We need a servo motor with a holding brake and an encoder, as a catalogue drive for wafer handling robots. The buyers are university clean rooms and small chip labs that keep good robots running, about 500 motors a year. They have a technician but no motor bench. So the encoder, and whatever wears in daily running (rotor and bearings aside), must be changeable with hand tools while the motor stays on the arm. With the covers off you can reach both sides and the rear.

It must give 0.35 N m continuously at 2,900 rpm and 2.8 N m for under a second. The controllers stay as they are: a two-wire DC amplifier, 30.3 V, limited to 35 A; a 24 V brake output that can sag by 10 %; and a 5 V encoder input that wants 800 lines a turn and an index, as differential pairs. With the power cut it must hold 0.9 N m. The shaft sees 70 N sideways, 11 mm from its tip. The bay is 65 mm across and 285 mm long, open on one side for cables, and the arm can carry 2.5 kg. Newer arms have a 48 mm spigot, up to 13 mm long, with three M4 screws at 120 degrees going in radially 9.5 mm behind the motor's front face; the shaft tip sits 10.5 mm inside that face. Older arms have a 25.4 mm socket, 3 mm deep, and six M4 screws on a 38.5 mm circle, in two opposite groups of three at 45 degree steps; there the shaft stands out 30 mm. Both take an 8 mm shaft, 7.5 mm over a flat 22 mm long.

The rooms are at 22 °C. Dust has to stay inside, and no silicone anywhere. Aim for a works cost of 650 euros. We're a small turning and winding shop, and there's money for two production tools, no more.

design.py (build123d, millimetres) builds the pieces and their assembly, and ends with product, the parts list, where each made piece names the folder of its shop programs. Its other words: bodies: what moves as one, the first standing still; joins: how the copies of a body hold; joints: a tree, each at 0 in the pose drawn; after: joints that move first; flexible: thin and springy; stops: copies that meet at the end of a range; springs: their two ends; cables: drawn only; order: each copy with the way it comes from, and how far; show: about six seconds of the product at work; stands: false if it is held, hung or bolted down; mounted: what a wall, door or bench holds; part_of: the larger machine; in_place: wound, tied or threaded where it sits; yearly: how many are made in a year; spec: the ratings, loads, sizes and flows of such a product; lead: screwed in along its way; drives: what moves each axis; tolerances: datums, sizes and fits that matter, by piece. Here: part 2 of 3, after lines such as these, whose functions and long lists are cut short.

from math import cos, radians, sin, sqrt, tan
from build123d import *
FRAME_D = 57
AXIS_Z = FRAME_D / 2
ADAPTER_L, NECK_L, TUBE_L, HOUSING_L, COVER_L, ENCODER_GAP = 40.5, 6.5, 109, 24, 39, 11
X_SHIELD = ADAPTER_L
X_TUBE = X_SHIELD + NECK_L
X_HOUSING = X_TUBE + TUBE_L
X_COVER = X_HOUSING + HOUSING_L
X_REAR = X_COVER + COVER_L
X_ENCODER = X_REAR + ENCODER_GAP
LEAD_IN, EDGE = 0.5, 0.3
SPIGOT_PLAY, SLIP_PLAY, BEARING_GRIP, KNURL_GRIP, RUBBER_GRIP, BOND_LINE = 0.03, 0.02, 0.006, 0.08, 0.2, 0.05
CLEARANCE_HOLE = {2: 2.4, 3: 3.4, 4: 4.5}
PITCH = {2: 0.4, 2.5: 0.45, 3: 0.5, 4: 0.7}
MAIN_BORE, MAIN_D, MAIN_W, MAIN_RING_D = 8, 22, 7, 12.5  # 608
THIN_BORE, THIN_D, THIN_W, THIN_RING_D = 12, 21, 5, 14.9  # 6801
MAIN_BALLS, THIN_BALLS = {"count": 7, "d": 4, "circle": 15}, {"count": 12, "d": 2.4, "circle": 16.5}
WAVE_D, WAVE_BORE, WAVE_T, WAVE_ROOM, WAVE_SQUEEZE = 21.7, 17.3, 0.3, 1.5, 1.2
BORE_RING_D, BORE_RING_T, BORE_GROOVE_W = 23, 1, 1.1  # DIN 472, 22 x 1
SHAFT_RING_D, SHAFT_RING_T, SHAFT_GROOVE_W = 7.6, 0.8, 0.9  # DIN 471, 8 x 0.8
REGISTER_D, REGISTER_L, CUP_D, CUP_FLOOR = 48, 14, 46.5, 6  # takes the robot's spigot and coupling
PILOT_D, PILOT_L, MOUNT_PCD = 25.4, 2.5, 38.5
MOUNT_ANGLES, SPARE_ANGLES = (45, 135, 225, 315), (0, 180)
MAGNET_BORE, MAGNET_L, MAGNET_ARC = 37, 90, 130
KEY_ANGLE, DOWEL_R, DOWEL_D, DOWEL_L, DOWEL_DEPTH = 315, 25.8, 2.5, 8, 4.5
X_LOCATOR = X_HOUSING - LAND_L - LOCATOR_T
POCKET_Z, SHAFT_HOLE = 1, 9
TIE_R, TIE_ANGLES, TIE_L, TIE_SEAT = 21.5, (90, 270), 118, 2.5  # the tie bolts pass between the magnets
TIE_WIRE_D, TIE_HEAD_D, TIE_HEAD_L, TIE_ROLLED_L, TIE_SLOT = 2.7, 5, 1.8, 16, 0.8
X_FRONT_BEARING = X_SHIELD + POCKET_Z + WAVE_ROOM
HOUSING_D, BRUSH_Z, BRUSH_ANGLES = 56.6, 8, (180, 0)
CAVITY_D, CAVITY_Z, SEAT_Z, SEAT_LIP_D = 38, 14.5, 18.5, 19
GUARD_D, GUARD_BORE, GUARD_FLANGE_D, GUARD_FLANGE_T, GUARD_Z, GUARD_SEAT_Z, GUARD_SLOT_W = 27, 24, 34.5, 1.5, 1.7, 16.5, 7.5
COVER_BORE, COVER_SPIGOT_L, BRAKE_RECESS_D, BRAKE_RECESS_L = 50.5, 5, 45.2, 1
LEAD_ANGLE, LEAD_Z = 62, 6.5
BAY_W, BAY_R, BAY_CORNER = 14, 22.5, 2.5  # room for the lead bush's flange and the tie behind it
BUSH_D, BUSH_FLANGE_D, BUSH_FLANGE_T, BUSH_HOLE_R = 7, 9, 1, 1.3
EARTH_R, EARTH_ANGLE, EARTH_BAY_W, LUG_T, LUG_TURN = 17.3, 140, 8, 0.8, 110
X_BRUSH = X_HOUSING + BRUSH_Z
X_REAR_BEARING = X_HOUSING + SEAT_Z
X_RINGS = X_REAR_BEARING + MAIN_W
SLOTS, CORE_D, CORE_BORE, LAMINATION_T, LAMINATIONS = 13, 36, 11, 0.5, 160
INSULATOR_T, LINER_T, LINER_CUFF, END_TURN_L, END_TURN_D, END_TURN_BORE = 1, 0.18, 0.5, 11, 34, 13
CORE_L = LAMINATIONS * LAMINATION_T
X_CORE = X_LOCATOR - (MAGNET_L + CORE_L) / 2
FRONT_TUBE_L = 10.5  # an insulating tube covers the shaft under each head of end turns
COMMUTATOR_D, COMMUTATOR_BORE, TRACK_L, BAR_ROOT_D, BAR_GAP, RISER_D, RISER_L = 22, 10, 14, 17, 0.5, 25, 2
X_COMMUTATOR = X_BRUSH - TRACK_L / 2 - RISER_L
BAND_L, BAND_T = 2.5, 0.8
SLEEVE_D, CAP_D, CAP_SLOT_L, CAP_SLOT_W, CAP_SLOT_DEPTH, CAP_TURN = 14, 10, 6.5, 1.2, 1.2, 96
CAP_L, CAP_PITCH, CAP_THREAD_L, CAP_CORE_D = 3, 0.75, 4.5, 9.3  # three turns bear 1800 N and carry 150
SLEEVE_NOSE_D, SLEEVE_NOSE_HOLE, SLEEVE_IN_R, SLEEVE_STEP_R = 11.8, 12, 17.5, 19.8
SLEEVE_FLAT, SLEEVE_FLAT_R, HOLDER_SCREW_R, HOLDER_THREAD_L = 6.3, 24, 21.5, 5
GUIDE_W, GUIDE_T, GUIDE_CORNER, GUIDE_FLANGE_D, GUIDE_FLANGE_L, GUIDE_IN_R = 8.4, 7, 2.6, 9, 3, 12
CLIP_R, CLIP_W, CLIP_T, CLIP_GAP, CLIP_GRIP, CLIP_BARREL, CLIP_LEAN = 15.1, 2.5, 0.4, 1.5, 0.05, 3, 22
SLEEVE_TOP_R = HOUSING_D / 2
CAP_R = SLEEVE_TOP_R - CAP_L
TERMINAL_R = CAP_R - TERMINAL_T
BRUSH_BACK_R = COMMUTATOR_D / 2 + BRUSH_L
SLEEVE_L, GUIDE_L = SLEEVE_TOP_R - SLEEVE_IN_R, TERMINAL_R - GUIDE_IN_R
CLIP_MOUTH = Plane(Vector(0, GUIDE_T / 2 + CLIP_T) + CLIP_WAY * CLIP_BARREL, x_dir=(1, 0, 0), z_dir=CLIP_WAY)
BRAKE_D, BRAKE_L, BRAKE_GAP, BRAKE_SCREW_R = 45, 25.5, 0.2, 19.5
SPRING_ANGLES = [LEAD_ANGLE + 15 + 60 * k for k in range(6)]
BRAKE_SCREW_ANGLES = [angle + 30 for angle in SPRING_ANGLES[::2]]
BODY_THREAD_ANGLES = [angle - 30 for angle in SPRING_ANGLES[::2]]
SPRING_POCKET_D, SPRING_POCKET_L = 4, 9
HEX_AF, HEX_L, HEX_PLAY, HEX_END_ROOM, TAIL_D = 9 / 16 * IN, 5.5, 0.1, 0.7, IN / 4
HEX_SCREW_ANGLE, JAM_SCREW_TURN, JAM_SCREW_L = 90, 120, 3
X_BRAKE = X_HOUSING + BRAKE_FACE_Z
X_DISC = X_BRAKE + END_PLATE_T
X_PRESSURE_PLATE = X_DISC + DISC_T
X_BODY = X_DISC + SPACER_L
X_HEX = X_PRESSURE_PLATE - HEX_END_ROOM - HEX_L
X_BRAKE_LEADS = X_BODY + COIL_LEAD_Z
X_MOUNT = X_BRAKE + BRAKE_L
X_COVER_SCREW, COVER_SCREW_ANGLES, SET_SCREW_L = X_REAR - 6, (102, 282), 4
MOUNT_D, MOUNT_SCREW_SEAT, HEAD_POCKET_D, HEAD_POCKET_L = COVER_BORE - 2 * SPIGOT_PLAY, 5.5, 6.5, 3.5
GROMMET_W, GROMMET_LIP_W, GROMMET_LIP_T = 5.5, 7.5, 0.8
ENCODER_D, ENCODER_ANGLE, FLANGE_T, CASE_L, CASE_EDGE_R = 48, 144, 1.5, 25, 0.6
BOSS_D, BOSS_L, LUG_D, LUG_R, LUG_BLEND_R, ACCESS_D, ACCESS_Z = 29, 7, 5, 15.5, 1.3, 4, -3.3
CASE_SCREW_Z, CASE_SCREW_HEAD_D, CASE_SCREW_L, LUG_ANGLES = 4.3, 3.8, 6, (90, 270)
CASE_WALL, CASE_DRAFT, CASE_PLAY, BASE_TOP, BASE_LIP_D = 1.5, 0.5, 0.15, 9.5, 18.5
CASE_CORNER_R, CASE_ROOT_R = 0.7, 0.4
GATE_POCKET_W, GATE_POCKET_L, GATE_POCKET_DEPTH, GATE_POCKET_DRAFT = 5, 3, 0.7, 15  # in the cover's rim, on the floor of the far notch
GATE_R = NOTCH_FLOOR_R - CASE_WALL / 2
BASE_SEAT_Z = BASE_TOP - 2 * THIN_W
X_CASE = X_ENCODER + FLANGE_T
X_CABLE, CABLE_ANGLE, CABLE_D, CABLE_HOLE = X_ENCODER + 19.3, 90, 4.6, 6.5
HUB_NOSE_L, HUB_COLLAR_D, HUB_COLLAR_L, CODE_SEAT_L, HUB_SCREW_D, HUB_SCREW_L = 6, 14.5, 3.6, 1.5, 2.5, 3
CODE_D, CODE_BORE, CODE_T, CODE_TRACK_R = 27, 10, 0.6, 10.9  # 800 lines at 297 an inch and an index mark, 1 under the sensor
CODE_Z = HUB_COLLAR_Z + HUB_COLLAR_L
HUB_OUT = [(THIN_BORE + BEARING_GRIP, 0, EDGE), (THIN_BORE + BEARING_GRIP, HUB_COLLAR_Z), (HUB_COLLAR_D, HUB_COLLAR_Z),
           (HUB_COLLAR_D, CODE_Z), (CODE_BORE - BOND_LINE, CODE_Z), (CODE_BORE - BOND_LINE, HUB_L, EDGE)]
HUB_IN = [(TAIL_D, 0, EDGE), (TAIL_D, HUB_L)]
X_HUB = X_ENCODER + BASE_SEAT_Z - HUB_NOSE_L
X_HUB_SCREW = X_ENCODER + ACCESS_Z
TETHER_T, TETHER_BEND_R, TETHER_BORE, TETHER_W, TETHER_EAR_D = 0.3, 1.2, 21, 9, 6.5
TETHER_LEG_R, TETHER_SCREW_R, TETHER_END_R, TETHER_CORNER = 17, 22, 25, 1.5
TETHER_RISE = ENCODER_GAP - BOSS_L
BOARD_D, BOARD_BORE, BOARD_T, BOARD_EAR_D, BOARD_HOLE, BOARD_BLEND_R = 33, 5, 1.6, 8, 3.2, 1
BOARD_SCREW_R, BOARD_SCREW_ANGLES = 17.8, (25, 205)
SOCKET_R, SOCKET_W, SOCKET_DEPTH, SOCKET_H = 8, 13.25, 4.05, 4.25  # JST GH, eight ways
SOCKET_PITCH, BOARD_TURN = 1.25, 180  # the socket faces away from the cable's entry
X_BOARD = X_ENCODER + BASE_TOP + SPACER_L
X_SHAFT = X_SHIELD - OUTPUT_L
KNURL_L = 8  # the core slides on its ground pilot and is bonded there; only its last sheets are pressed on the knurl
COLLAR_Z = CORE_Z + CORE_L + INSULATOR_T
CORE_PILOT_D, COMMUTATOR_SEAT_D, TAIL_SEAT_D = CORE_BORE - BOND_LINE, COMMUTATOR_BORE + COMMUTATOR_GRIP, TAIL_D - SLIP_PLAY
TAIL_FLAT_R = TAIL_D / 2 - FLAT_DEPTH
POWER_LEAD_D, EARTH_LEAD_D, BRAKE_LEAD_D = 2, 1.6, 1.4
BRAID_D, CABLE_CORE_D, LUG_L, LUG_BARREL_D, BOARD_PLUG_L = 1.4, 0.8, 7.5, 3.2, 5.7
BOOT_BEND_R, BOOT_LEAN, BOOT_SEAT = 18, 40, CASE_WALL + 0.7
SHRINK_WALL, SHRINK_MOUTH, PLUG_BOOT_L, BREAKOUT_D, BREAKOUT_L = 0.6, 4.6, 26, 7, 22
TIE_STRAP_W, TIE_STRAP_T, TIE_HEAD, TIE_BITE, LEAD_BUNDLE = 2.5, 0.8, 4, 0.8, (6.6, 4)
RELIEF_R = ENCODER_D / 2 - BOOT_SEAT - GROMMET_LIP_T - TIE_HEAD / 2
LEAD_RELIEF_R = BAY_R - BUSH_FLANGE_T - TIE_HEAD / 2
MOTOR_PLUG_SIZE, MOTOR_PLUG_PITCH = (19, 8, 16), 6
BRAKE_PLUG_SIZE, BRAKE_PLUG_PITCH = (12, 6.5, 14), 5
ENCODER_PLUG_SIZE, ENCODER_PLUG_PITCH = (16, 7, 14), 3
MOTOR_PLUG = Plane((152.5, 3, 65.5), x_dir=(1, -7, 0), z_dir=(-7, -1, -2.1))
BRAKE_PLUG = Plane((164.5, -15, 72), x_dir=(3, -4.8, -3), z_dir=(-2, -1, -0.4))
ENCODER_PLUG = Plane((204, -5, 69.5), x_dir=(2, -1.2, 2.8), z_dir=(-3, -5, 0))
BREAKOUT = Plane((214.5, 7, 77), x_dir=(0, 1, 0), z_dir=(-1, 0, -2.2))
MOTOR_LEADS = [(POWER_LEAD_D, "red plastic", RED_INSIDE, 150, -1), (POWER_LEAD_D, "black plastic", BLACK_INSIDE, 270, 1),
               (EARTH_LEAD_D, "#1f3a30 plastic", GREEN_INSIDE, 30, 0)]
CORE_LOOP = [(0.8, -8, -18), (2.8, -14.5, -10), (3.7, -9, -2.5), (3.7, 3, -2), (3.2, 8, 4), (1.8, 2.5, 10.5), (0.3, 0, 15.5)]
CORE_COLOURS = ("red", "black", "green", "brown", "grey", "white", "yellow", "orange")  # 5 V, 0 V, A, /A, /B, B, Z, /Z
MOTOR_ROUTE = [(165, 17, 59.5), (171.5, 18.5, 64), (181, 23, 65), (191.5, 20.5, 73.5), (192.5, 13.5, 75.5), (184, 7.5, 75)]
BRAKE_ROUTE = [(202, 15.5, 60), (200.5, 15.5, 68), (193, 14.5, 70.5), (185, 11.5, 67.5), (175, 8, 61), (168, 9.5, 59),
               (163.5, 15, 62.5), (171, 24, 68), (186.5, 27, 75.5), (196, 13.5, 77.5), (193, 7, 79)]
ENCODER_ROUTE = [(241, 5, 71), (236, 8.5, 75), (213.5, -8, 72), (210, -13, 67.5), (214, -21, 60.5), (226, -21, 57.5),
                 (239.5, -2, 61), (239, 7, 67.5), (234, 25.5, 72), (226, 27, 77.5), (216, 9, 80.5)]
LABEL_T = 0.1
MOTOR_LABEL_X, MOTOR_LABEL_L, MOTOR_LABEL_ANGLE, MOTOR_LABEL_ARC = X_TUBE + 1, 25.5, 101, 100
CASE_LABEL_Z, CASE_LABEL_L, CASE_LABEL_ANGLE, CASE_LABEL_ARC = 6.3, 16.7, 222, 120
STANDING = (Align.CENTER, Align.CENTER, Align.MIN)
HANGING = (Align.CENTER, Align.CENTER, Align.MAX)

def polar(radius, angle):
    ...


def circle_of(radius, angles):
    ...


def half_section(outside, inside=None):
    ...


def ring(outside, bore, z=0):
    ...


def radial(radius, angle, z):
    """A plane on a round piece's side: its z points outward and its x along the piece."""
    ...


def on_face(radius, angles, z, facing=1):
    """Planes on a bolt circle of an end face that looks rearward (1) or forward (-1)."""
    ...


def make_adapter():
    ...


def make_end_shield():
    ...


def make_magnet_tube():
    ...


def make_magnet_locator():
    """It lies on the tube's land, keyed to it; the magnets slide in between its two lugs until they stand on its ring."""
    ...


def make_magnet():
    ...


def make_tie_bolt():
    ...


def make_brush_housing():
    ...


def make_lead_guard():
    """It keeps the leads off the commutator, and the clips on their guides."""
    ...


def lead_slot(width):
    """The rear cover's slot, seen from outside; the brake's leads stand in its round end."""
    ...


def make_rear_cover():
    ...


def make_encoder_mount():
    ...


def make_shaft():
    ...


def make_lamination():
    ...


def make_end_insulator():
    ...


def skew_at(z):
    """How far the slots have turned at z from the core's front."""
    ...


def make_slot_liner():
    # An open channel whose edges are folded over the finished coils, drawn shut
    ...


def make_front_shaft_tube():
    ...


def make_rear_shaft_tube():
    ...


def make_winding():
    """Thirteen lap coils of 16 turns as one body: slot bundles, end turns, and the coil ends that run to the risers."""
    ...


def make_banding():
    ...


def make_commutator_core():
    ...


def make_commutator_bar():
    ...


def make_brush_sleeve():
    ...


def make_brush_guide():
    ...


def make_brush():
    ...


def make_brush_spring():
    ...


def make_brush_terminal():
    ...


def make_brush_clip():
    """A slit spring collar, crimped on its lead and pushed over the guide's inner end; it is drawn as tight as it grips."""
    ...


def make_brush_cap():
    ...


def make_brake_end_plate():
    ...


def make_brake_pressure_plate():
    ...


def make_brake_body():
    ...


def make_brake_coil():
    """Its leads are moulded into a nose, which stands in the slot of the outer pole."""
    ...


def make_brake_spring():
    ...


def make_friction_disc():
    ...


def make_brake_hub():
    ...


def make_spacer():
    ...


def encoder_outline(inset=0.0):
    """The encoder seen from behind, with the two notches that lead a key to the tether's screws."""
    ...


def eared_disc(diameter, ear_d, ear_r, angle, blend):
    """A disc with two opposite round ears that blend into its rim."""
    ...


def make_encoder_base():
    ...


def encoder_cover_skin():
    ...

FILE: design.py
def encoder_cover_room():
    with BuildPart() as room:
        extrude(encoder_outline(CASE_WALL), CASE_L - CASE_WALL)
        draft(room.faces().filter_by(Axis.Z, reverse=True), Plane.XY, CASE_DRAFT)
        fillet(room.edges().group_by(Axis.Z)[-1], CASE_ROOT_R)
    return room.part


def gate_pocket():
    """It sinks the gate's vestige, up to 0.5 high, under the rim that seats on the base's flange."""
    with BuildPart() as pocket:
        with BuildSketch():
            with Locations((-GATE_R, 0)):
                Rectangle(GATE_POCKET_L, GATE_POCKET_W)
        extrude(amount=GATE_POCKET_DEPTH, taper=GATE_POCKET_DRAFT)
        fillet(pocket.edges().filter_by(Axis.X).group_by(Axis.Z)[-1], CASE_ROOT_R)
    return pocket.part


def make_encoder_cover():
    with BuildPart() as cover:
        add(encoder_cover_skin())
        add(encoder_cover_room(), mode=Mode.SUBTRACT)
        add(gate_pocket(), mode=Mode.SUBTRACT)
        with Locations(*[radial(ENCODER_D / 2, angle, CASE_SCREW_Z - FLANGE_T) for angle in LUG_ANGLES]):
            CounterSinkHole(CLEARANCE_HOLE[2] / 2, CASE_SCREW_HEAD_D / 2, 2 * CASE_WALL, 90)
        with Locations(radial(ENCODER_D / 2, CABLE_ANGLE - ENCODER_ANGLE, X_CABLE - X_CASE)):
            Hole(CABLE_HOLE / 2, 2 * CASE_WALL)
    return cover.part


def make_encoder_hub():
    with BuildPart() as hub:
        revolve(half_section(HUB_OUT, HUB_IN), Axis.Z)
        with Locations(radial(THIN_BORE / 2, 0, X_HUB_SCREW - X_HUB)):
            Hole(HUB_SCREW_D / 2, THIN_BORE / 2)
    return hub.part


def make_code_disc():
    with BuildPart() as disc:
        revolve(half_section([(CODE_D, 0), (CODE_D, CODE_T)], [(CODE_BORE, 0, EDGE), (CODE_BORE, CODE_T)]), Axis.Z)
    return disc.part


def tether_outline(stretch=0.0):
    """The tether seen from behind; with the length that its bends take up, its flat blank."""
    middle = eared_disc(BOSS_D, TETHER_EAR_D, LUG_R, LUG_ANGLES[0], LEAD_IN)
    with BuildSketch() as outline:
        add(middle)
        RectangleRounded(2 * (TETHER_END_R + stretch), TETHER_W, TETHER_CORNER)
        Circle(TETHER_BORE / 2, mode=Mode.SUBTRACT)
        with Locations(*circle_of(LUG_R, LUG_ANGLES)):
            Circle(CLEARANCE_HOLE[2] / 2, mode=Mode.SUBTRACT)
        with PolarLocations(TETHER_SCREW_R + stretch, 2):
            Circle(CLEARANCE_HOLE[3] / 2, mode=Mode.SUBTRACT)
    return outline.sketch


def make_tether():
    foot, top = TETHER_T / 2, TETHER_RISE - TETHER_T / 2
    wing = [(TETHER_LEG_R, top), (TETHER_LEG_R, foot), (TETHER_END_R + 1, foot)]
    with BuildPart() as tether:
        with BuildSketch(Plane.XZ):
            with BuildLine():
                FilletPolyline(*[(-x, z) for x, z in wing[::-1]], *wing, radius=TETHER_BEND_R + TETHER_T / 2)
                offset(amount=TETHER_T / 2)
            make_face()
        extrude(amount=ENCODER_D / 2, both=True)
        extrude(tether_outline(), TETHER_RISE, mode=Mode.INTERSECT)
    return tether.part


def make_encoder_board():
    with BuildPart() as board:
        extrude(eared_disc(BOARD_D, BOARD_EAR_D, BOARD_SCREW_R, BOARD_SCREW_ANGLES[0], BOARD_BLEND_R), BOARD_T)
        Hole(BOARD_BORE / 2)
        with Locations(*circle_of(BOARD_SCREW_R, BOARD_SCREW_ANGLES)):
            Hole(BOARD_HOLE / 2)
    return board.part


# ---------------------------------------------------------------- standard parts

def hex_socket(key, top):
    with BuildSketch(Plane.XY.offset(top)) as socket:
        RegularPolygon(key / 2, 6, major_radius=False)
    return socket.sketch


def cap_screw(size, length):
    head, key = {2: (3.8, 1.5), 3: (5.5, 2.5), 4: (7, 3)}[size]  # ISO 4762
    with BuildPart() as screw:
        revolve(half_section([(size, -length, 0.12 * size), (size, 0), (head, 0), (head, size, size / 10)]), Axis.Z)
        extrude(hex_socket(key, size), -0.55 * size, mode=Mode.SUBTRACT)
    return screw.part


def make_adapter_screw():
    return cap_screw(4, 12)


def make_brake_screw():
    return cap_screw(3, 30)


def make_mount_screw():
    return cap_screw(3, 10)


def make_board_screw():
    return cap_screw(3, 12)


def make_lug_screw():
    return cap_screw(2, 5)


def make_earth_screw():
    return cap_screw(3, 6)


def make_tether_screw():
    with BuildPart() as screw:  # ISO 7380, M3 x 5
        with BuildSketch(Plane.XZ):
            with BuildLine():
                shank = Polyline((1.15, 1.65), (0, 1.65), (0, -5), (1.15, -5), (1.5, -4.65), (1.5, 0), (2.85, 0), (2.85, 0.25))
                RadiusArc(shank @ 0, shank @ 1, 3.2)
            make_face()
        revolve(axis=Axis.Z)
        extrude(hex_socket(2, 1.65), -1, mode=Mode.SUBTRACT)
    return screw.part


def grub_screw(size, length):
    key = {2.5: 1.3, 3: 1.5}[size]  # ISO 4026
    with BuildPart() as screw:
        revolve(half_section([(size, -length, 0.12 * size), (size, 0)]), Axis.Z)
        extrude(hex_socket(key, 0), -0.4 * length, mode=Mode.SUBTRACT)
    return screw.part


def make_set_screw():
    return grub_screw(3, SET_SCREW_L)


def make_jam_screw():
    return grub_screw(3, JAM_SCREW_L)


def make_hub_screw():
    return grub_screw(HUB_SCREW_D, HUB_SCREW_L)


def make_dowel():
    with BuildPart() as dowel:  # ISO 2338
        revolve(half_section([(DOWEL_D, 0, DOWEL_D / 10), (DOWEL_D, DOWEL_L, DOWEL_D / 10)]), Axis.Z)
    return dowel.part


def make_case_screw():
    with BuildPart() as screw:  # ISO 7046, M2
        revolve(half_section([(2, -CASE_SCREW_L, 0.2), (2, 1 - CASE_SCREW_HEAD_D / 2), (CASE_SCREW_HEAD_D, 0)]), Axis.Z)
        with PolarLocations(0, 2, angular_range=180):
            Box(1.9, 0.5, 0.7, align=HANGING, mode=Mode.SUBTRACT)
    return screw.part


def inner_ring(bore, outside, width, balls):
    with BuildPart() as inner:
        revolve(half_section([(outside, 0), (outside, width)], [(bore, 0, EDGE), (bore, width, EDGE)]), Axis.Z)
        with Locations((0, 0, width / 2)):
            Torus(balls["circle"] / 2, balls["d"] / 2 + SLIP_PLAY, mode=Mode.SUBTRACT)
    return inner.part


def outer_ring(inner, outside, width, balls):
    """The outer ring with balls and shields; the shields lie a little under its faces."""
    shield = outside - (outside - inner) / 3
    inside = [(shield, 0), (shield, 0.2), (inner + 0.4, 0.2), (inner + 0.4, width - 0.2), (shield, width - 0.2), (shield, width)]
    with BuildPart() as outer:
        revolve(half_section([(outside, 0, EDGE), (outside, width, EDGE)], inside), Axis.Z)
        with Locations((0, 0, width / 2)), PolarLocations(balls["circle"] / 2, balls["count"], 180 / balls["count"]):
            Sphere(balls["d"] / 2)
    return outer.part


def make_main_bearing_inner():
    return inner_ring(MAIN_BORE, MAIN_RING_D, MAIN_W, MAIN_BALLS)


def make_main_bearing_outer():
    return outer_ring(MAIN_RING_D, MAIN_D, MAIN_W, MAIN_BALLS)


def make_encoder_bearing_inner():
    return inner_ring(THIN_BORE, THIN_RING_D, THIN_W, THIN_BALLS)


def make_encoder_bearing_outer():
    return outer_ring(THIN_RING_D, THIN_D, THIN_W, THIN_BALLS)


def make_wave_washer():
    """Three waves, drawn higher than their room, since they press."""
    rise, steps = (WAVE_ROOM + WAVE_SQUEEZE - WAVE_T) / 2, 6
    with BuildPart() as wave:
        for k in range(2 * steps + 1):
            angle = 60 * k / steps
            middle = (*polar((WAVE_D + WAVE_BORE) / 4, angle), WAVE_ROOM / 2 + rise * cos(radians(3 * angle)))
            with BuildSketch(Plane(middle, x_dir=(*polar(1, angle), 0), z_dir=(*polar(1, angle + 90), 0))):
                Rectangle((WAVE_D - WAVE_BORE) / 2, WAVE_T)
        loft()
    with BuildPart() as washer:
        with PolarLocations(0, 3):
            add(wave.part)
    return washer.part


def retaining_ring(outside, bore, thickness, eye_r, eye_d, gap):
    with BuildPart() as clip:
        with BuildSketch():
            add(ring(outside, bore))
            Rectangle(outside, gap + eye_d, align=(Align.MIN, Align.CENTER), mode=Mode.SUBTRACT)
            with Locations(*[(sqrt(eye_r ** 2 - (gap + eye_d) ** 2 / 4), side * (gap + eye_d) / 2) for side in (1, -1)]):
                Circle(eye_d / 2)
                Circle(eye_d / 4, mode=Mode.SUBTRACT)
        extrude(amount=thickness)
    return clip.part


def make_bore_ring():
    return retaining_ring(BORE_RING_D, 18.4, BORE_RING_T, 9.3, 3.8, 4)


def make_shaft_ring():
    return retaining_ring(10.6, SHAFT_RING_D, SHAFT_RING_T, 5.3, 2.6, 0.6)


# ---------------------------------------------------------------- harness

def make_lead_bush():
    """Pushed in from inside, up to its flange. Each lead fills a hole of its own, which keeps the brush dust in."""
    body, length = BUSH_D + RUBBER_GRIP, SLEEVE_TOP_R - EDGE - BAY_R
    with BuildPart() as bush:
        revolve(half_section([(BUSH_FLANGE_D, -BUSH_FLANGE_T), (BUSH_FLANGE_D, 0), (body, 0), (body, length, EDGE)]), Axis.Z)
        for diameter, _, _, angle, _ in MOTOR_LEADS:
            with Locations(polar(BUSH_HOLE_R, -angle)):
                Hole(diameter / 2)
    return bush.part


def make_grommet():
    """It fills the cover's slot. The inner lip stops short of the housing's spigot."""
    layers = [(GROMMET_LIP_W, COVER_BORE - 2 * GROMMET_LIP_T, COVER_BORE, COVER_SPIGOT_L + LEAD_IN),  # width, bore, outside, start
              (GROMMET_W, COVER_BORE, HOUSING_D, 0), (GROMMET_LIP_W, HOUSING_D, HOUSING_D + 2 * GROMMET_LIP_T, 0)]
    with BuildPart() as grommet:
        for width, bore, outside, start in layers:
            with BuildPart():
                extrude(ring(outside, bore, start), COVER_L)
                extrude(lead_slot(width), HOUSING_D, mode=Mode.INTERSECT)
        with BuildSketch(radial(0, LEAD_ANGLE, X_BRAKE_LEADS - X_COVER)):
            SlotOverall(2 * BRAKE_LEAD_D, BRAKE_LEAD_D)
        extrude(amount=HOUSING_D, mode=Mode.SUBTRACT)
    return grommet.part


def make_earth_lug():
    with BuildPart() as lug:  # DIN 46234, for M3
        with BuildSketch():
            Circle(3)
            Rectangle(5, 3, align=(Align.MIN, Align.CENTER))
            Circle(1.6, mode=Mode.SUBTRACT)
        extrude(amount=LUG_T)
        with BuildSketch(Plane.YZ.offset(LUG_L)):
            with Locations((0, LUG_BARREL_D / 2)):
                RectangleRounded(LUG_BARREL_D, LUG_BARREL_D, 1.2)
                Circle(EARTH_LEAD_D / 2, mode=Mode.SUBTRACT)
        extrude(amount=-3.5)
    return lug.part


def make_cable_boot():
    """The encoder cable's bend relief, which leans toward the front with its cable."""
    with BuildPart() as boot:
        with BuildLine(Plane.XZ) as path:
            neck = Line((0, -BOOT_SEAT - GROMMET_LIP_T), (0, 0))
            JernArc(neck @ 1, (0, 1), BOOT_BEND_R, BOOT_LEAN)
        sweep(ring(CABLE_HOLE + RUBBER_GRIP, CABLE_D, -BOOT_SEAT - GROMMET_LIP_T), path.wire())
        extrude(ring(CABLE_HOLE + 1.5, CABLE_D, -BOOT_SEAT), -GROMMET_LIP_T)
    return boot.part


def make_motor_plug():
    width, height, length = MOTOR_PLUG_SIZE
    with BuildPart() as plug:
        with BuildSketch() as face:
            Rectangle(width, height)
            chamfer(face.vertices().group_by(Axis.X)[-1], height / 4)  # the key
            fillet(face.vertices().group_by(Axis.X)[0], 1)
        extrude(amount=-length)
        with GridLocations(MOTOR_PLUG_PITCH, 0, 3, 1):
            Hole(2.2, length / 2)
    return plug.part


def make_brake_plug():
    width, height, length = BRAKE_PLUG_SIZE
    with BuildPart() as plug:
        with BuildSketch() as face:
            Rectangle(width - 1, height - 1)
            chamfer(face.vertices().group_by(Axis.X)[-1], height / 5)  # the key
        extrude(amount=-length / 2)
        with BuildSketch(Plane.XY.offset(-length)):
            RectangleRounded(width, height, 1)
        extrude(amount=length / 2)
        with GridLocations(BRAKE_PLUG_PITCH, 0, 2, 1):
            Hole(1, length / 2)
    return plug.part


def make_encoder_plug():
    width, height, length = ENCODER_PLUG_SIZE
    with BuildPart() as plug:
        with BuildSketch():
            RectangleRounded(width, height, LEAD_IN)
        extrude(amount=-length)
        with GridLocations(ENCODER_PLUG_PITCH, ENCODER_PLUG_PITCH, 5, 2):
            Box(2.3, 2.3, length / 2, align=HANGING, mode=Mode.SUBTRACT)
        with Locations((0, height / 2, -1)):
            Box(4, 4, length / 2, align=HANGING)  # the latch
    return plug.part


def shrink_boot(size, start, end):
    """Heat-shrink that grips a plug from start behind its face, and closes on the leads at end."""
    width, height, length = size
    with BuildPart() as boot:
        for wall, mode in ((SHRINK_WALL, Mode.ADD), (0, Mode.SUBTRACT)):
            for z in (-start, -length):
                with BuildSketch(Plane.XY.offset(z)):
                    RectangleRounded(width + 2 * wall, height + 2 * wall, LEAD_IN + 2 * wall)
            with BuildSketch(Plane.XY.offset(-end)):
                RectangleRounded(SHRINK_MOUTH + 2 * wall, SHRINK_MOUTH + 2 * wall, SHRINK_MOUTH / 2.5 + wall)
            loft(ruled=True, mode=mode)
    return boot.part


def make_motor_plug_boot():
    return shrink_boot(MOTOR_PLUG_SIZE, LEAD_IN, PLUG_BOOT_L)


def make_brake_plug_boot():
    return shrink_boot(BRAKE_PLUG_SIZE, BRAKE_PLUG_SIZE[2] - 3, PLUG_BOOT_L)


def make_breakout_sleeve():
    """Heat-shrink over the end of the encoder cable's jacket and screen; the cores leave it sideways into the plug."""
    with BuildPart() as sleeve:
        Cylinder(BREAKOUT_D / 2, BREAKOUT_L, align=STANDING)
        fillet(sleeve.edges().sort_by(Axis.Z)[-1], BREAKOUT_D / 3)
        chamfer(sleeve.edges().sort_by(Axis.Z)[0], 2 * LEAD_IN)
        Cylinder(CABLE_D / 2, BREAKOUT_L - CABLE_D, align=STANDING, mode=Mode.SUBTRACT)
        with Locations(Location(BREAKOUT).inverse() * Location(ENCODER_PLUG)):
            Box(*ENCODER_PLUG_SIZE, align=HANGING, mode=Mode.SUBTRACT)
    return sleeve.part


def cable_tie(bundle, across):
    with BuildPart() as tie:
        with BuildSketch():
            SlotOverall(bundle + 2 * TIE_STRAP_T, across + 2 * TIE_STRAP_T)
            SlotOverall(bundle, across, mode=Mode.SUBTRACT)
        extrude(amount=TIE_STRAP_W / 2, both=True)
        with Locations((bundle / 2 + TIE_STRAP_T / 2, 0, 0)):
            Box(TIE_HEAD - 1, TIE_HEAD, TIE_HEAD, align=(Align.MIN, Align.CENTER, Align.CENTER))
            Box(TIE_HEAD, TIE_STRAP_T, TIE_STRAP_W, align=(Align.MIN, Align.CENTER, Align.CENTER))
    return tie.part


def make_lead_tie():
    return cable_tie(*LEAD_BUNDLE)


def make_coil_tie():
    return cable_tie(2 * CABLE_D - TIE_BITE, CABLE_D - TIE_BITE)


def make_relief_tie():
    """Drawn tight behind the boot or the lead bush, it keeps a pull on the cable off the plug or the clips inside."""
    return cable_tie(CABLE_D - TIE_BITE / 2, CABLE_D - TIE_BITE)


def make_board_socket():
    with BuildPart() as socket:
        Box(SOCKET_W, SOCKET_DEPTH, SOCKET_H, align=STANDING)
        with Locations((0, 1, SOCKET_H / 2)):
            Box(SOCKET_W - 2, SOCKET_DEPTH, SOCKET_H - 1, mode=Mode.SUBTRACT)
    return socket.part


def make_board_plug():
    with BuildPart() as plug:
        Box(SOCKET_W - 2, BOARD_PLUG_L, SOCKET_H - 1, align=(Align.CENTER, Align.MIN, Align.CENTER))
    return plug.part


def label(diameter, length, arc, draft=0.0):
    """A blank film with round corners, wrapped on a round face and centred on +x."""
    rear = diameter - 2 * length * tan(radians(draft))
    with BuildPart() as film:
        revolve(half_section([(diameter + 2 * LABEL_T, 0), (rear + 2 * LABEL_T, length)], [(diameter, 0), (rear, length)]), Axis.Z)
        with BuildSketch(Plane.YZ):
            RectangleRounded(diameter * sin(radians(arc / 2)), length, 1.5, align=(Align.CENTER, Align.MIN))
        extrude(amount=diameter, mode=Mode.INTERSECT)
    return film.part


def make_motor_label():
    return label(FRAME_D, MOTOR_LABEL_L, MOTOR_LABEL_ARC)


def make_encoder_label():
    return label(ENCODER_D - 2 * CASE_LABEL_Z * tan(radians(CASE_DRAFT)), CASE_LABEL_L, CASE_LABEL_ARC, CASE_DRAFT)


# ---------------------------------------------------------------- places

def on_axis(x, turn=0.0):
    return Location(Plane((x, 0, AXIS_Z), x_dir=(0, 1, 0), z_dir=(1, 0, 0))) * Rot(0, 0, turn)


def on_circle(x, radius, angles, facing=1):
    return [on_axis(x) * Location(plane) for plane in on_face(radius, angles, 0, facing)]


def on_side(x, radius, angle):
    return on_axis(x) * Location(radial(radius, angle, 0))


def outward(angle):
    return [0, *polar(1, angle)]


def around(x, radius, angle):
    return on_side(x, radius, angle).position


def headings(points):
    legs = [(b - a).normalized() for a, b in zip(points, points[1:])]
    spans = [(b - a).length for a, b in zip(points, points[1:])]
    return [legs[0], *[(legs[k] * spans[k + 1] + legs[k + 1] * spans[k]).normalized() for k in range(len(legs) - 1)], legs[-1]]


def lead(diameter, colour, *route):
    """A lead on the frame that runs smoothly through its points."""
    points = [Vector(point) for point in route]
    return {"d": diameter, "finish": colour, "through": [["frame", list(point), list(way)] for point, way in zip(points, headings(points))]}


def strand(route, shift):
    """One lead of a bundle: it starts so far off the bundle's middle, and keeps its side through all bends."""
    points, shift, laid = [Vector(point) for point in route], Vector(shift), []
    ways = headings(points)
    for point, before, way in zip(points, ways[:1] + ways, ways):
        shift -= (before + way) * (shift.dot(way) / (1 + before.dot(way)))
        laid.append(point + shift)
    return laid


def in_exit(along, across):
    return along, *polar(across, LEAD_ANGLE + 90)


def barrel(mouth):
    """Where a lead ends in a crimp barrel, and where it leaves it."""
    return [(mouth * Pos(0, 0, z)).position for z in (-2, 0)]


def encoder_core(k):
    """From its way in the board's plug, round the loop and through the jacket to the encoder plug; one core lies in the middle of the others."""
    pin = (k - (len(CORE_COLOURS) - 1) / 2) * SOCKET_PITCH
    side = polar(1.2 * CABLE_CORE_D * bool(k), 360 * k / (len(CORE_COLOURS) - 1))
    loop = strand([*[(X_CABLE + x, y, AXIS_Z + z) for x, y, z in CORE_LOOP], *ENCODER_CABLE], (side[0], 0, side[1]))
    return [*[(BOARD_PLUG * Pos(-pin, BOARD_PLUG_L + y)).position for y in (0, 1)], *loop]


def mouth_of(plug):
    return [plug.from_local_coords((0, 0, z - PLUG_BOOT_L)) for z in (-1, 1)]


def contact(plug, size, across):
    return plug.from_local_coords((across, 0, -size[2]))


def tied(*passes):
    """The plane of a cable tie round two bundles, each given with its point there; the head lies on the first."""
    ways = [headings([Vector(point) for point in route])[[tuple(point) for point in route].index(point)] for route, point in passes]
    axis = (ways[0] + ways[1] * (1 if ways[0].dot(ways[1]) > 0 else -1)).normalized()
    first, second = [Vector(point) for _, point in passes]
    head = (first - second).normalized()
    return Plane((first + second) / 2, x_dir=head, z_dir=axis - head * head.dot(axis))


def named(piece, count):
    return [f"{piece}-{k + 1}" for k in range(count)]


def put(copies, way, travel):
    return {"put": [copies] if isinstance(copies, str) else copies, "from": list(way), "travel": travel}


def from_cavity(copy, angle, travel):
    """A step for a piece that enters the brush housing from the front and is then pushed outward."""
    return {"put": [copy], "path": [[0, *polar(-travel, angle)], [-HOUSING_L, 0, 0]]}


EARTH_LUG = on_circle(X_HOUSING + CAVITY_Z, EARTH_R, [EARTH_ANGLE], -1)[0] * Rot(0, 0, LUG_TURN - EARTH_ANGLE)
CLIPS = [on_side(X_BRUSH, CLIP_R, angle) * Rot(0, 0, 180 - angle) for angle in BRUSH_ANGLES]  # both barrels point up
LEAD_ENDS = [*[clip * Location(CLIP_MOUTH) for clip in CLIPS], EARTH_LUG * Pos(LUG_L, 0, LUG_BARREL_D / 2) * Rot(0, 90, 0)]
BOARD_SOCKET = on_axis(X_BOARD + BOARD_T, BOARD_TURN) * Pos(0, SOCKET_R)
BOARD_PLUG = BOARD_SOCKET * Pos(0, 1 - SOCKET_DEPTH / 2, SOCKET_H / 2)
ROTOR_ANGLE = ENCODER_ANGLE  # the flats face the encoder's access hole
TETHER_ANGLES = (ENCODER_ANGLE, ENCODER_ANGLE + 180)
CASE_SCREW_ANGLES = [ENCODER_ANGLE + angle for angle in LUG_ANGLES]
SLOT_ANGLES = [k * 360 / SLOTS for k in range(SLOTS)]
SHEET_PLACES = [CORE_L - (k + 1) * LAMINATION_T for k in range(LAMINATIONS)]
MOTOR_BUNDLE = [*[around(X_HOUSING + LEAD_Z, r, LEAD_ANGLE) for r in (BAY_R - BUSH_FLANGE_T, BAY_R, SLEEVE_TOP_R - 1, SLEEVE_TOP_R)], *MOTOR_ROUTE, *mouth_of(MOTOR_PLUG)]
BRAKE_BUNDLE = [*[around(X_BRAKE_LEADS, r, LEAD_ANGLE) for r in (BRAKE_D / 2, HOUSING_D / 2, HOUSING_D / 2 + 1)], *BRAKE_ROUTE, *mouth_of(BRAKE_PLUG)]
ENCODER_CABLE = [*[around(X_CABLE, r, CABLE_ANGLE) for r in (RELIEF_R - TIE_HEAD / 2, ENCODER_D / 2 - CASE_WALL)],
                 *[(X_CABLE - BOOT_BEND_R + x, 0, AXIS_Z + ENCODER_D / 2 + z) for x, z in circle_of(BOOT_BEND_R, (0, BOOT_LEAN / 2, BOOT_LEAN))],
                 *ENCODER_ROUTE, BREAKOUT.origin, contact(ENCODER_PLUG, ENCODER_PLUG_SIZE, 0)]
LEAD_TIE = tied((BRAKE_BUNDLE, BRAKE_ROUTE[9]), (MOTOR_BUNDLE, MOTOR_ROUTE[4]))
COIL_TIE = tied((ENCODER_CABLE, ENCODER_ROUTE[0]), (ENCODER_CABLE, ENCODER_ROUTE[7]))

if __name__ == "__main__":
    magnet, lamination, insulator, liner, bar = make_magnet(), make_lamination(), make_end_insulator(), make_slot_liner(), make_commutator_bar()
    sleeve, guide, brush, brush_spring = make_brush_sleeve(), make_brush_guide(), make_brush(), make_brush_spring()
    terminal, cap, brake_spring, spacer = make_brush_terminal(), make_brush_cap(), make_brake_spring(), make_spacer()
    main_inner, main_outer = make_main_bearing_inner(), make_main_bearing_outer()
    thin_inner, thin_outer = make_encoder_bearing_inner(), make_encoder_bearing_outer()
    tie_bolt, adapter_screw, brake_screw, board_screw = make_tie_bolt(), make_adapter_screw(), make_brake_screw(), make_board_screw()
    lug_screw, tether_screw, case_screw, set_screw = make_lug_screw(), make_tether_screw(), make_case_screw(), make_set_screw()
    mount_screw, clip, relief_tie = make_mount_screw(), make_brush_clip(), make_relief_tie()

    assembly = Compound(children=[
        on_axis(0) * make_adapter(),  # Adapter-1

        *[place * adapter_screw for place in on_circle(X_SHIELD - CUP_FLOOR, MOUNT_PCD / 2, MOUNT_ANGLES, -1)],  # Adapter screw
        on_axis(X_SHIELD) * make_end_shield(),  # End shield-1
        on_axis(X_TUBE) * make_magnet_tube(),  # Magnet tube-1
        on_axis(X_LOCATOR) * make_magnet_locator(),  # Magnet locator-1
        *[on_axis(X_LOCATOR - MAGNET_L, angle - MAGNET_ARC / 2) * magnet for angle in BRUSH_ANGLES],  # Magnet
        *[place * tie_bolt for place in on_circle(X_SHIELD + TIE_SEAT, TIE_R, TIE_ANGLES, -1)],  # Tie bolt
        on_axis(X_HOUSING) * make_brush_housing(),  # Brush housing-1
        on_circle(X_HOUSING + DOWEL_DEPTH, DOWEL_R, [KEY_ANGLE], -1)[0] * make_dowel(),  # Dowel-1
        on_axis(X_COVER) * make_rear_cover(),  # Rear cover-1

        on_axis(X_SHAFT, ROTOR_ANGLE) * make_shaft(),  # Shaft-1
        *[on_axis(X_CORE + z, skew_at(z + LAMINATION_T / 2)) * lamination for z in SHEET_PLACES],  # Lamination
        *[on_axis(X_CORE + z, skew_at(z + INSULATOR_T / 2)) * insulator for z in (CORE_L, -INSULATOR_T)],  # End insulator
        on_axis(X_CORE - INSULATOR_T - FRONT_TUBE_L) * make_front_shaft_tube(),  # Front shaft tube-1
        on_axis(X_SHAFT + COLLAR_Z) * make_rear_shaft_tube(),  # Rear shaft tube-1
        *[on_axis(X_CORE, angle) * liner for angle in SLOT_ANGLES],  # Slot liner
        on_axis(X_CORE) * make_winding(),  # Winding-1
        on_axis(X_COMMUTATOR - BAND_L) * make_banding(),  # Banding-1
        on_axis(X_COMMUTATOR) * make_commutator_core(),  # Commutator core-1
        *[on_axis(X_COMMUTATOR, angle) * bar for angle in SLOT_ANGLES],  # Commutator bar
        *[on_axis(x) * main_inner for x in (X_FRONT_BEARING, X_REAR_BEARING)],  # Main bearing inner
        *[on_axis(x) * main_outer for x in (X_FRONT_BEARING, X_REAR_BEARING)],  # Main bearing outer
        on_axis(X_SHIELD + POCKET_Z) * make_wave_washer(),  # Wave washer-1
        on_axis(X_RINGS) * make_bore_ring(),  # Bore ring-1
        on_axis(X_RINGS) * make_shaft_ring(),  # Shaft ring-1

        *[on_side(X_BRUSH, SLEEVE_IN_R, angle) * sleeve for angle in BRUSH_ANGLES],  # Brush sleeve
        *[on_side(X_BRUSH, GUIDE_IN_R, angle) * guide for angle in BRUSH_ANGLES],  # Brush guide
        *[on_side(X_BRUSH, COMMUTATOR_D / 2, angle) * brush for angle in BRUSH_ANGLES],  # Brush
        *[on_side(X_BRUSH, BRUSH_BACK_R, angle) * brush_spring for angle in BRUSH_ANGLES],  # Brush spring
        *[on_side(X_BRUSH, TERMINAL_R, angle) * terminal for angle in BRUSH_ANGLES],  # Brush terminal
        *[on_side(X_BRUSH, CAP_R, angle) * Rot(0, 0, CAP_TURN) * cap for angle in BRUSH_ANGLES],  # Brush cap
        *[place * clip for place in CLIPS],  # Brush clip
        on_axis(X_HOUSING + GUARD_Z) * make_lead_guard(),  # Lead guard-1

        on_axis(X_HEX, ROTOR_ANGLE - HEX_SCREW_ANGLE) * make_brake_hub(),  # Brake hub-1
        on_side(X_HEX + HEX_L / 2, TAIL_FLAT_R + SET_SCREW_L, ROTOR_ANGLE) * set_screw,  # Set screw-1
        on_side(X_HEX + HEX_L / 2, TAIL_SEAT_D / 2 + JAM_SCREW_L, ROTOR_ANGLE + JAM_SCREW_TURN) * make_jam_screw(),  # Jam screw-1
        on_axis(X_BRAKE) * make_brake_end_plate(),  # Brake end plate-1
        on_axis(X_DISC, ROTOR_ANGLE - HEX_SCREW_ANGLE) * make_friction_disc(),  # Friction disc-1
        on_axis(X_PRESSURE_PLATE) * make_brake_pressure_plate(),  # Brake pressure plate-1
        *[place * spacer for place in on_circle(X_DISC, BRAKE_SCREW_R, BRAKE_SCREW_ANGLES)],  # Spacer
        *[place * brake_spring for place in on_circle(X_BODY - BRAKE_GAP, BRAKE_SCREW_R, SPRING_ANGLES)],  # Brake spring
        on_axis(X_BODY) * make_brake_body(),  # Brake body-1
        on_axis(X_BODY + LEAD_IN) * make_brake_coil(),  # Brake coil-1
        *[place * brake_screw for place in on_circle(X_MOUNT, BRAKE_SCREW_R, BRAKE_SCREW_ANGLES)],  # Brake screw
        on_axis(X_MOUNT) * make_encoder_mount(),  # Encoder mount-1
        *[place * mount_screw for place in on_circle(X_MOUNT + MOUNT_SCREW_SEAT, BRAKE_SCREW_R, BODY_THREAD_ANGLES)],  # Mount screw
        *[on_side(X_COVER_SCREW, HOUSING_D / 2, angle) * set_screw for angle in COVER_SCREW_ANGLES],  # Set screw
        *[place * set_screw for place in on_circle(X_BRUSH - SLEEVE_FLAT - SET_SCREW_L, HOLDER_SCREW_R, BRUSH_ANGLES, -1)],  # Set screw

        on_axis(X_REAR, ENCODER_ANGLE) * make_tether(),  # Tether-1
        *[place * tether_screw for place in on_circle(X_REAR + TETHER_T, TETHER_SCREW_R, TETHER_ANGLES)],  # Tether screw
        *[place * lug_screw for place in on_circle(X_ENCODER - BOSS_L - TETHER_T, LUG_R, CASE_SCREW_ANGLES, -1)],  # Lug screw
        on_axis(X_ENCODER, ENCODER_ANGLE) * make_encoder_base(),  # Encoder base-1
        *[on_axis(X_ENCODER + BASE_SEAT_Z + z) * thin_inner for z in (0, THIN_W)],  # Encoder bearing inner
        *[on_axis(X_ENCODER + BASE_SEAT_Z + z) * thin_outer for z in (0, THIN_W)],  # Encoder bearing outer
        on_axis(X_HUB, ROTOR_ANGLE) * make_encoder_hub(),  # Encoder hub-1
        on_side(X_HUB_SCREW, TAIL_FLAT_R + HUB_SCREW_L, ROTOR_ANGLE) * make_hub_screw(),  # Hub screw-1
        on_axis(X_HUB + CODE_Z) * make_code_disc(),  # Code disc-1
        *[place * spacer for place in on_circle(X_ENCODER + BASE_TOP, BOARD_SCREW_R, BOARD_SCREW_ANGLES)],  # Spacer
        on_axis(X_BOARD, BOARD_TURN) * make_encoder_board(),  # Encoder board-1
        *[place * board_screw for place in on_circle(X_BOARD + BOARD_T, BOARD_SCREW_R, BOARD_SCREW_ANGLES)],  # Board screw
        BOARD_SOCKET * make_board_socket(),  # Board socket-1
        BOARD_PLUG * make_board_plug(),  # Board plug-1
        on_axis(X_CASE, ENCODER_ANGLE) * make_encoder_cover(),  # Encoder cover-1
        *[on_side(X_ENCODER + CASE_SCREW_Z, ENCODER_D / 2, angle) * case_screw for angle in CASE_SCREW_ANGLES],  # Case screw

        EARTH_LUG * make_earth_lug(),  # Earth lug-1
        EARTH_LUG * Pos(0, 0, LUG_T) * make_earth_screw(),  # Earth screw-1
        on_side(X_HOUSING + LEAD_Z, BAY_R, LEAD_ANGLE) * make_lead_bush(),  # Lead bush-1
        on_axis(X_COVER) * make_grommet(),  # Grommet-1
        on_side(X_CABLE, ENCODER_D / 2, CABLE_ANGLE) * make_cable_boot(),  # Cable boot-1
        on_side(X_CABLE, RELIEF_R, CABLE_ANGLE) * Rot(0, 0, 90) * relief_tie,  # Relief tie-1
        on_side(X_HOUSING + LEAD_Z, LEAD_RELIEF_R, LEAD_ANGLE) * Rot(0, 0, 180) * relief_tie,  # Relief tie-2
        Location(MOTOR_PLUG) * make_motor_plug(),  # Motor plug-1
        Location(MOTOR_PLUG) * make_motor_plug_boot(),  # Motor plug boot-1
        Location(BRAKE_PLUG) * make_brake_plug(),  # Brake plug-1
        Location(BRAKE_PLUG) * make_brake_plug_boot(),  # Brake plug boot-1
        Location(ENCODER_PLUG) * make_encoder_plug(),  # Encoder plug-1
        Location(BREAKOUT) * make_breakout_sleeve(),  # Breakout sleeve-1
        Location(LEAD_TIE) * make_lead_tie(),  # Lead tie-1
        Location(COIL_TIE) * make_coil_tie(),  # Coil tie-1
        on_axis(MOTOR_LABEL_X, MOTOR_LABEL_ANGLE) * make_motor_label(),  # Motor label-1
        on_axis(X_CASE + CASE_LABEL_Z, CASE_LABEL_ANGLE) * make_encoder_label(),  # Encoder label-1
    ])

FRONT, REAR = (-1, 0, 0), (1, 0, 0)
CORE, LINERS, BARS = named("Lamination", LAMINATIONS), named("Slot liner", SLOTS), named("Commutator bar", SLOTS)
PACK = ["End insulator-1", *CORE, "End insulator-2"]
PRESSED_SHEETS = round(KNURL_L / LAMINATION_T)
COMMUTATOR = "moulded commutator, 13 bars, 22 x 10 x 16"
ALUMINIUM = {"material": "aluminium 6061-T6", "finish": "aluminium"}
SHRINK = {"material": "rubber", "finish": "black rubber"}

product = {
    "name": "Wafer robot servo motor with brake and encoder",
    "yearly": 500,
    "part_of": "wafer handling robot",
    "stands": False,
    "mounted": ["Adapter-1"],
    "pieces": {
        "Adapter": {"folder": "adapter", **ALUMINIUM},
        "End shield": {"folder": "end_shield", **ALUMINIUM},
        "Magnet tube": {"folder": "magnet_tube", "material": "mild steel S235", "finish": "black paint"},
        "Magnet locator": {"folder": "magnet_locator", "material": "PA12", "finish": "white plastic"},
        "Tie bolt": {"folder": "tie_bolt", "material": "bolt steel 23MnB4", "finish": "zinc steel",
                     "threads": [{"male": True, "d": 3, "pitch": PITCH[3], "from": [0, 0, TIE_ROLLED_L - TIE_L], "to": [0, 0, -TIE_L]}]},
        "Brush housing": {"folder": "brush_housing", **ALUMINIUM},
        "Rear cover": {"folder": "rear_cover", **ALUMINIUM},
        "Shaft": {"folder": "shaft", "material": "stainless steel 420", "finish": "stainless steel"},
        "Lamination": {"folder": "lamination", "material": "electrical steel M400-50A", "finish": "steel"},
        "End insulator": {"folder": "end_insulator", "material": "phenolic laminate", "finish": "#8a5a2b plastic"},
        "Brush sleeve": {"folder": "brush_sleeve", "material": "phenolic laminate", "finish": "black plastic",
                         "threads": [{"male": False, "d": CAP_D, "pitch": CAP_PITCH, "from": [0, 0, SLEEVE_L], "to": [0, 0, SLEEVE_L - CAP_THREAD_L]}]},
        "Brush cap": {"folder": "brush_cap", "material": "phenolic laminate", "finish": "black plastic",
                      "threads": [{"male": True, "d": CAP_D, "pitch": CAP_PITCH, "from": [0, 0, CAP_L], "to": [0, 0, 0]}]},
        "Lead guard": {"folder": "lead_guard", "material": "phenolic laminate", "finish": "#8a5a2b plastic"},
        "Brush guide": {"folder": "brush_guide", "material": "brass C360", "finish": "brass"},
        "Brush spring": {"folder": "brush_spring", "material": "stainless steel 304", "finish": "stainless steel"},
        "Brush terminal": {"folder": "brush_terminal", "material": "brass C260", "finish": "brass"},
        "Brake hub": {"folder": "brake_hub", "material": "stainless steel 303", "finish": "stainless steel"},
        "Brake end plate": {"folder": "brake_end_plate", "material": "mild steel S235", "finish": "nickel"},
        "Brake pressure plate": {"folder": "brake_pressure_plate", "material": "mild steel S235", "finish": "nickel"},
        "Brake body": {"folder": "brake_body", "material": "free-cutting steel 11SMnPb30", "finish": "nickel"},
        "Brake spring": {"folder": "brake_spring", "material": "spring steel", "finish": "steel"},
        "Spacer": {"folder": "spacer", "material": "stainless steel 303", "finish": "stainless steel"},
        "Encoder mount": {"folder": "encoder_mount", **ALUMINIUM},
        "Tether": {"folder": "tether", "material": "stainless spring steel 301", "finish": "stainless steel"},
        "Encoder base": {"folder": "encoder_base", **ALUMINIUM},
        "Encoder hub": {"folder": "encoder_hub", "material": "brass C360", "finish": "brass"},
        "Encoder board": {"folder": "encoder_board", "material": "FR4", "finish": "green plastic"},
        "Encoder cover": {"folder": "encoder_cover", "material": "PC-ABS V0", "finish": "black plastic"},

        # At 35 A the armature puts 220 kA/m on the pole tips; this grade bears 310.
        "Magnet": {"bought": "ferrite motor arc magnet Y30H-2, 50 x 37 x 90, 130 degrees", "material": "ferrite", "finish": "#3a3a3c plastic", "grams": 140},
        "Slot liner": {"bought": "aramid paper slot liner 0.18 mm, class H", "material": "aramid paper", "finish": "#e8dcb5 plastic", "grams": 0.3},
        "Front shaft tube": {"bought": "glass-epoxy insulating tube 13 x 11 x 10.5, class F", "material": "glass fibre", "finish": "#c9bd6a plastic", "grams": 0.7},
        "Rear shaft tube": {"bought": "glass-epoxy insulating tube 13 x 12.1 x 12, class F", "material": "glass fibre", "finish": "#c9bd6a plastic", "grams": 0.4},
        "Winding": {"bought": "enamelled copper wire 0.71 mm class F, as motor winding 13 x 16 turns, 30.3 V 4.3 A", "material": "copper", "finish": "copper", "grams": 185},
        "Banding": {"bought": "glass banding cord", "material": "glass fibre", "finish": "#c9bd6a plastic", "grams": 0.3},
        "Commutator core": {"bought": COMMUTATOR, "material": "bakelite", "finish": "#3b2a1e plastic", "grams": 4},
        "Commutator bar": {"bought": COMMUTATOR, "material": "copper", "finish": "copper", "grams": 1.6},
        "Brush": {"bought": "copper-graphite brush 5 x 6.3 x 10 with 1 mm2 braid, 6 A, 40 A for 1 s", "material": "graphite", "finish": "#2e2a28 plastic", "grams": 1},
        "Brush clip": {"bought": "brush holder terminal clip with crimp barrel for 1.5 mm2, 15 A, 40 A for 1 s", "material": "phosphor bronze", "finish": "tin",
                       "grams": 0.4, "flexible": True},
        "Friction disc": {"bought": "asbestos-free friction disc 33 x 3.5, ground to 0.02, hexagon 9/16 inch", "material": "phenolic composite", "finish": "#6b5a45 plastic", "grams": 4.5},
        "Brake coil": {"bought": "encapsulated brake coil 24 V 8.8 W, class F, 1400 turns of 0.2", "material": "copper", "finish": "copper", "grams": 37},
        "Code disc": {"bought": "reflective code disc, 800 lines with index, 27 x 10", "material": "stainless steel", "finish": "chrome", "grams": 2.3},
        "Main bearing inner": {"bought": "BEARING 608"},
        "Main bearing outer": {"bought": "BEARING 608"},
        "Encoder bearing inner": {"bought": "BEARING 6801"},
        "Encoder bearing outer": {"bought": "BEARING 6801"},
        "Wave washer": {"bought": "wave spring washer 21.7 x 17.3 x 0.3 for a 22 mm bore, 52 N", "material": "spring steel", "finish": "blackened steel", "grams": 0.3, "flexible": True},
        "Bore ring": {"bought": "circlip DIN 472 22 x 1", "material": "spring steel", "finish": "blackened steel", "grams": 1.1, "flexible": True},
        "Shaft ring": {"bought": "circlip DIN 471 8 x 0.8", "material": "spring steel", "finish": "blackened steel", "grams": 0.2, "flexible": True},
        "Dowel": {"bought": "ISO2338 2.5x8"},
        "Adapter screw": {"bought": "ISO4762 M4x12"},
        "Brake screw": {"bought": "ISO4762 M3x30"},
        "Mount screw": {"bought": "ISO4762 M3x10"},
        "Board screw": {"bought": "ISO4762 M3x12"},
        "Earth screw": {"bought": "ISO4762 M3x6"},
        "Lug screw": {"bought": "ISO4762 M2x5"},
        "Tether screw": {"bought": "ISO7380 M3x5"},
        "Set screw": {"bought": "ISO4026 M3x4", "finish": "stainless steel"},
        "Jam screw": {"bought": "ISO4026 M3x3"},
        "Hub screw": {"bought": "ISO4026 M2.5x3"},
        "Case screw": {"bought": "countersunk cross-recess screw ISO 7046 M2x6", "material": "stainless steel", "finish": "stainless steel", "grams": 0.2,
                       "threads": [{"male": True, "d": 2, "pitch": PITCH[2], "from": [0, 0, -1], "to": [0, 0, -CASE_SCREW_L]}]},
        "Earth lug": {"bought": "ring terminal DIN 46234 3-1", "material": "copper", "finish": "tin", "grams": 0.4},
        "Board socket": {"bought": "JST GH socket SM08B-GHS-TB, 8 ways, 5 V 1 A", "material": "PA6", "finish": "white plastic", "grams": 0.3},
        "Board plug": {"bought": "JST GH plug GHR-08V-S, 8 ways, 5 V 1 A", "material": "PA6", "finish": "white plastic", "grams": 0.2},
        "Motor plug": {"bought": "keyed DC connector, 3 ways, 3.5 mm contacts at 6 mm pitch, for the 30.3 V DC supply, 30 A, 60 A for 10 s",
                       "material": "PA6", "finish": "#9aa0a4 plastic", "grams": 5},
        "Brake plug": {"bought": "keyed DC connector with varistor, 2 ways, 5 mm pitch, for the 24 V DC supply, 5 A", "material": "PA6", "finish": "white plastic", "grams": 2},
        "Encoder plug": {"bought": "latching DC connector, 2 x 5 ways, 3 mm pitch, for the 5 V DC supply, 5 A", "material": "PA6", "finish": "black plastic", "grams": 3},
        "Motor plug boot": {"bought": "glue-lined heat-shrink sleeve 24 / 6 x 26", "grams": 0.9, **SHRINK},
        "Brake plug boot": {"bought": "glue-lined heat-shrink sleeve 18 / 6 x 15", "grams": 0.4, **SHRINK},
        "Breakout sleeve": {"bought": "glue-lined heat-shrink end cap 12 / 4 x 22", "grams": 0.6, **SHRINK},
        "Lead bush": {"bought": "flanged rubber grommet with three lead holes, for a 7 hole", "material": "rubber CR", "finish": "black rubber", "grams": 0.3},
        "Grommet": {"bought": "slide-in rubber grommet for an open slot 5.5 x 24 in a 3 mm wall", "material": "rubber CR", "finish": "black rubber", "grams": 0.9},
        "Cable boot": {"bought": "strain relief grommet for 4.6 cable, 6.5 hole", "material": "rubber CR", "finish": "black rubber", "grams": 0.4},
        "Lead tie": {"bought": "cable tie 2.5 x 80", "material": "PA6", "finish": "black plastic", "grams": 0.1},
        "Coil tie": {"bought": "cable tie 2.5 x 100", "material": "PA6", "finish": "black plastic", "grams": 0.2},
        "Relief tie": {"bought": "cable tie 2.5 x 60", "material": "PA6", "finish": "black plastic", "grams": 0.1},
        "Motor label": {"bought": "blank polyester label 50 x 25.5", "material": "PET", "finish": "white plastic", "grams": 0.2},
        "Encoder label": {"bought": "blank polyester label 50 x 16.7", "material": "PET", "finish": "white plastic", "grams": 0.1},
    },
    # The brushes slide in their guides as they wear, the friction disc floats 0.1 along its hub, and the encoder
    # follows the shaft on its tether; each is listed with the body that carries it
    "bodies": {
        "frame": ["Magnet tube-1"],
        "rotor": ["Shaft-1", *CORE, *named("End insulator", 2), "Front shaft tube-1", "Rear shaft tube-1", *LINERS,
                  "Winding-1", "Banding-1", "Commutator core-1", *BARS,
                  *named("Main bearing inner", 2), "Shaft ring-1", "Brake hub-1", "Set screw-1", "Jam screw-1", "Friction disc-1",
                  "Encoder hub-1", "Hub screw-1", "Code disc-1", *named("Encoder bearing inner", 2)],
        "brake plate": ["Brake pressure plate-1"],
    },
    "joins": [
        *[[copy, "Shaft-1", "press"] for copy in (*CORE[:PRESSED_SHEETS], "Commutator core-1", *named("Main bearing inner", 2))],
        *[[copy, "Shaft-1", "glue"] for copy in CORE[PRESSED_SHEETS:]],  # retaining compound for 175 C
        *[[sheet, following, "glue"] for sheet, following in zip(PACK, PACK[1:])],  # bonded into one pack
        ["Front shaft tube-1", "Shaft-1", "glue"], ["Rear shaft tube-1", "Shaft-1", "glue"],  # the impregnating varnish
        *[[copy, "Winding-1", "glue"] for copy in LINERS],
        *[[copy, "Winding-1", "solder"] for copy in BARS],
        ["Banding-1", "Winding-1", "tie"],
        *[[copy, "Magnet tube-1", "glue"] for copy in (*named("Magnet", 2), "Motor label-1")],
        ["Dowel-1", "Brush housing-1", "press"],
        *[[copy, "Brush housing-1", "glue"] for copy in (*named("Brush sleeve", 2), "Lead guard-1")],
        *[[f"Brush sleeve-{k}", f"Brush guide-{k}", "glue"] for k in (1, 2)],
        *[[f"Brush clip-{k}", f"Brush guide-{k}", "clamp"] for k in (1, 2)],
        ["Brake coil-1", "Brake body-1", "glue"],
        *[[copy, "Encoder base-1", "glue"] for copy in named("Encoder bearing outer", 2)],
        *[[copy, "Encoder hub-1", "press"] for copy in named("Encoder bearing inner", 2)],
        ["Code disc-1", "Encoder hub-1", "glue"], ["Encoder label-1", "Encoder cover-1", "glue"],
        ["Board socket-1", "Encoder board-1", "solder"],
        ["Board plug-1", "Board socket-1", "press"],  # it is held by its own latch, which is not drawn
        ["Lead bush-1", "Brush housing-1", "press"], ["Cable boot-1", "Encoder cover-1", "press"],
        ["Motor plug boot-1", "Motor plug-1", "glue"], ["Brake plug boot-1", "Brake plug-1", "glue"],
        ["Breakout sleeve-1", "Encoder plug-1", "glue"],  # the plug hangs on the cores' crimped contacts, which are not drawn
    ],
    "joints": [
        {"name": "brake", "type": "slide", "on": "frame", "moves": "brake plate", "at": [X_PRESSURE_PLATE, 0, AXIS_Z], "axis": REAR, "range": [0, BRAKE_GAP]},
        {"name": "shaft", "type": "hinge", "on": "frame", "moves": "rotor", "at": [X_FRONT_BEARING, 0, AXIS_Z], "axis": REAR, "after": {"brake": BRAKE_GAP}},
    ],
    "stops": [
        {"joint": "brake", "at": 0, "between": ["Brake pressure plate-1", "Friction disc-1"]},
        {"joint": "brake", "at": BRAKE_GAP, "between": ["Brake pressure plate-1", "Brake body-1"]},
    ],
    "springs": [
        *[{"copy": f"Brake spring-{k + 1}", "from": ["brake plate", around(X_BODY - BRAKE_GAP, BRAKE_SCREW_R, angle)],
           "to": ["frame", around(X_BODY + SPRING_POCKET_L, BRAKE_SCREW_R, angle)]} for k, angle in enumerate(SPRING_ANGLES)],
        *[{"copy": f"Brush spring-{k + 1}", "from": ["frame", around(X_BRUSH, BRUSH_BACK_R, angle)],
           "to": ["frame", around(X_BRUSH, TERMINAL_R, angle)]} for k, angle in enumerate(BRUSH_ANGLES)],
    ],
    # 416 conductors at 1.31 mWb a pole give 0.087 N m/A. With 0.6 ohm, 1 V on the brushes and 0.025 N m of losses, 0.35 N m takes 4.3 A
    # at 2930 rpm; hot (0.080 N m/A, 0.8 ohm), 4.7 A at 3050 rpm. The amplifier's limit of 35 A gives 2.8 N m, as the iron saturates.
    "drives": [{"joint": "shaft", "by": ["Magnet-1", "Winding-1"], "rated": 0.35, "peak": 2.8, "speed": 2900 * 360 / 60, "brake": True}],
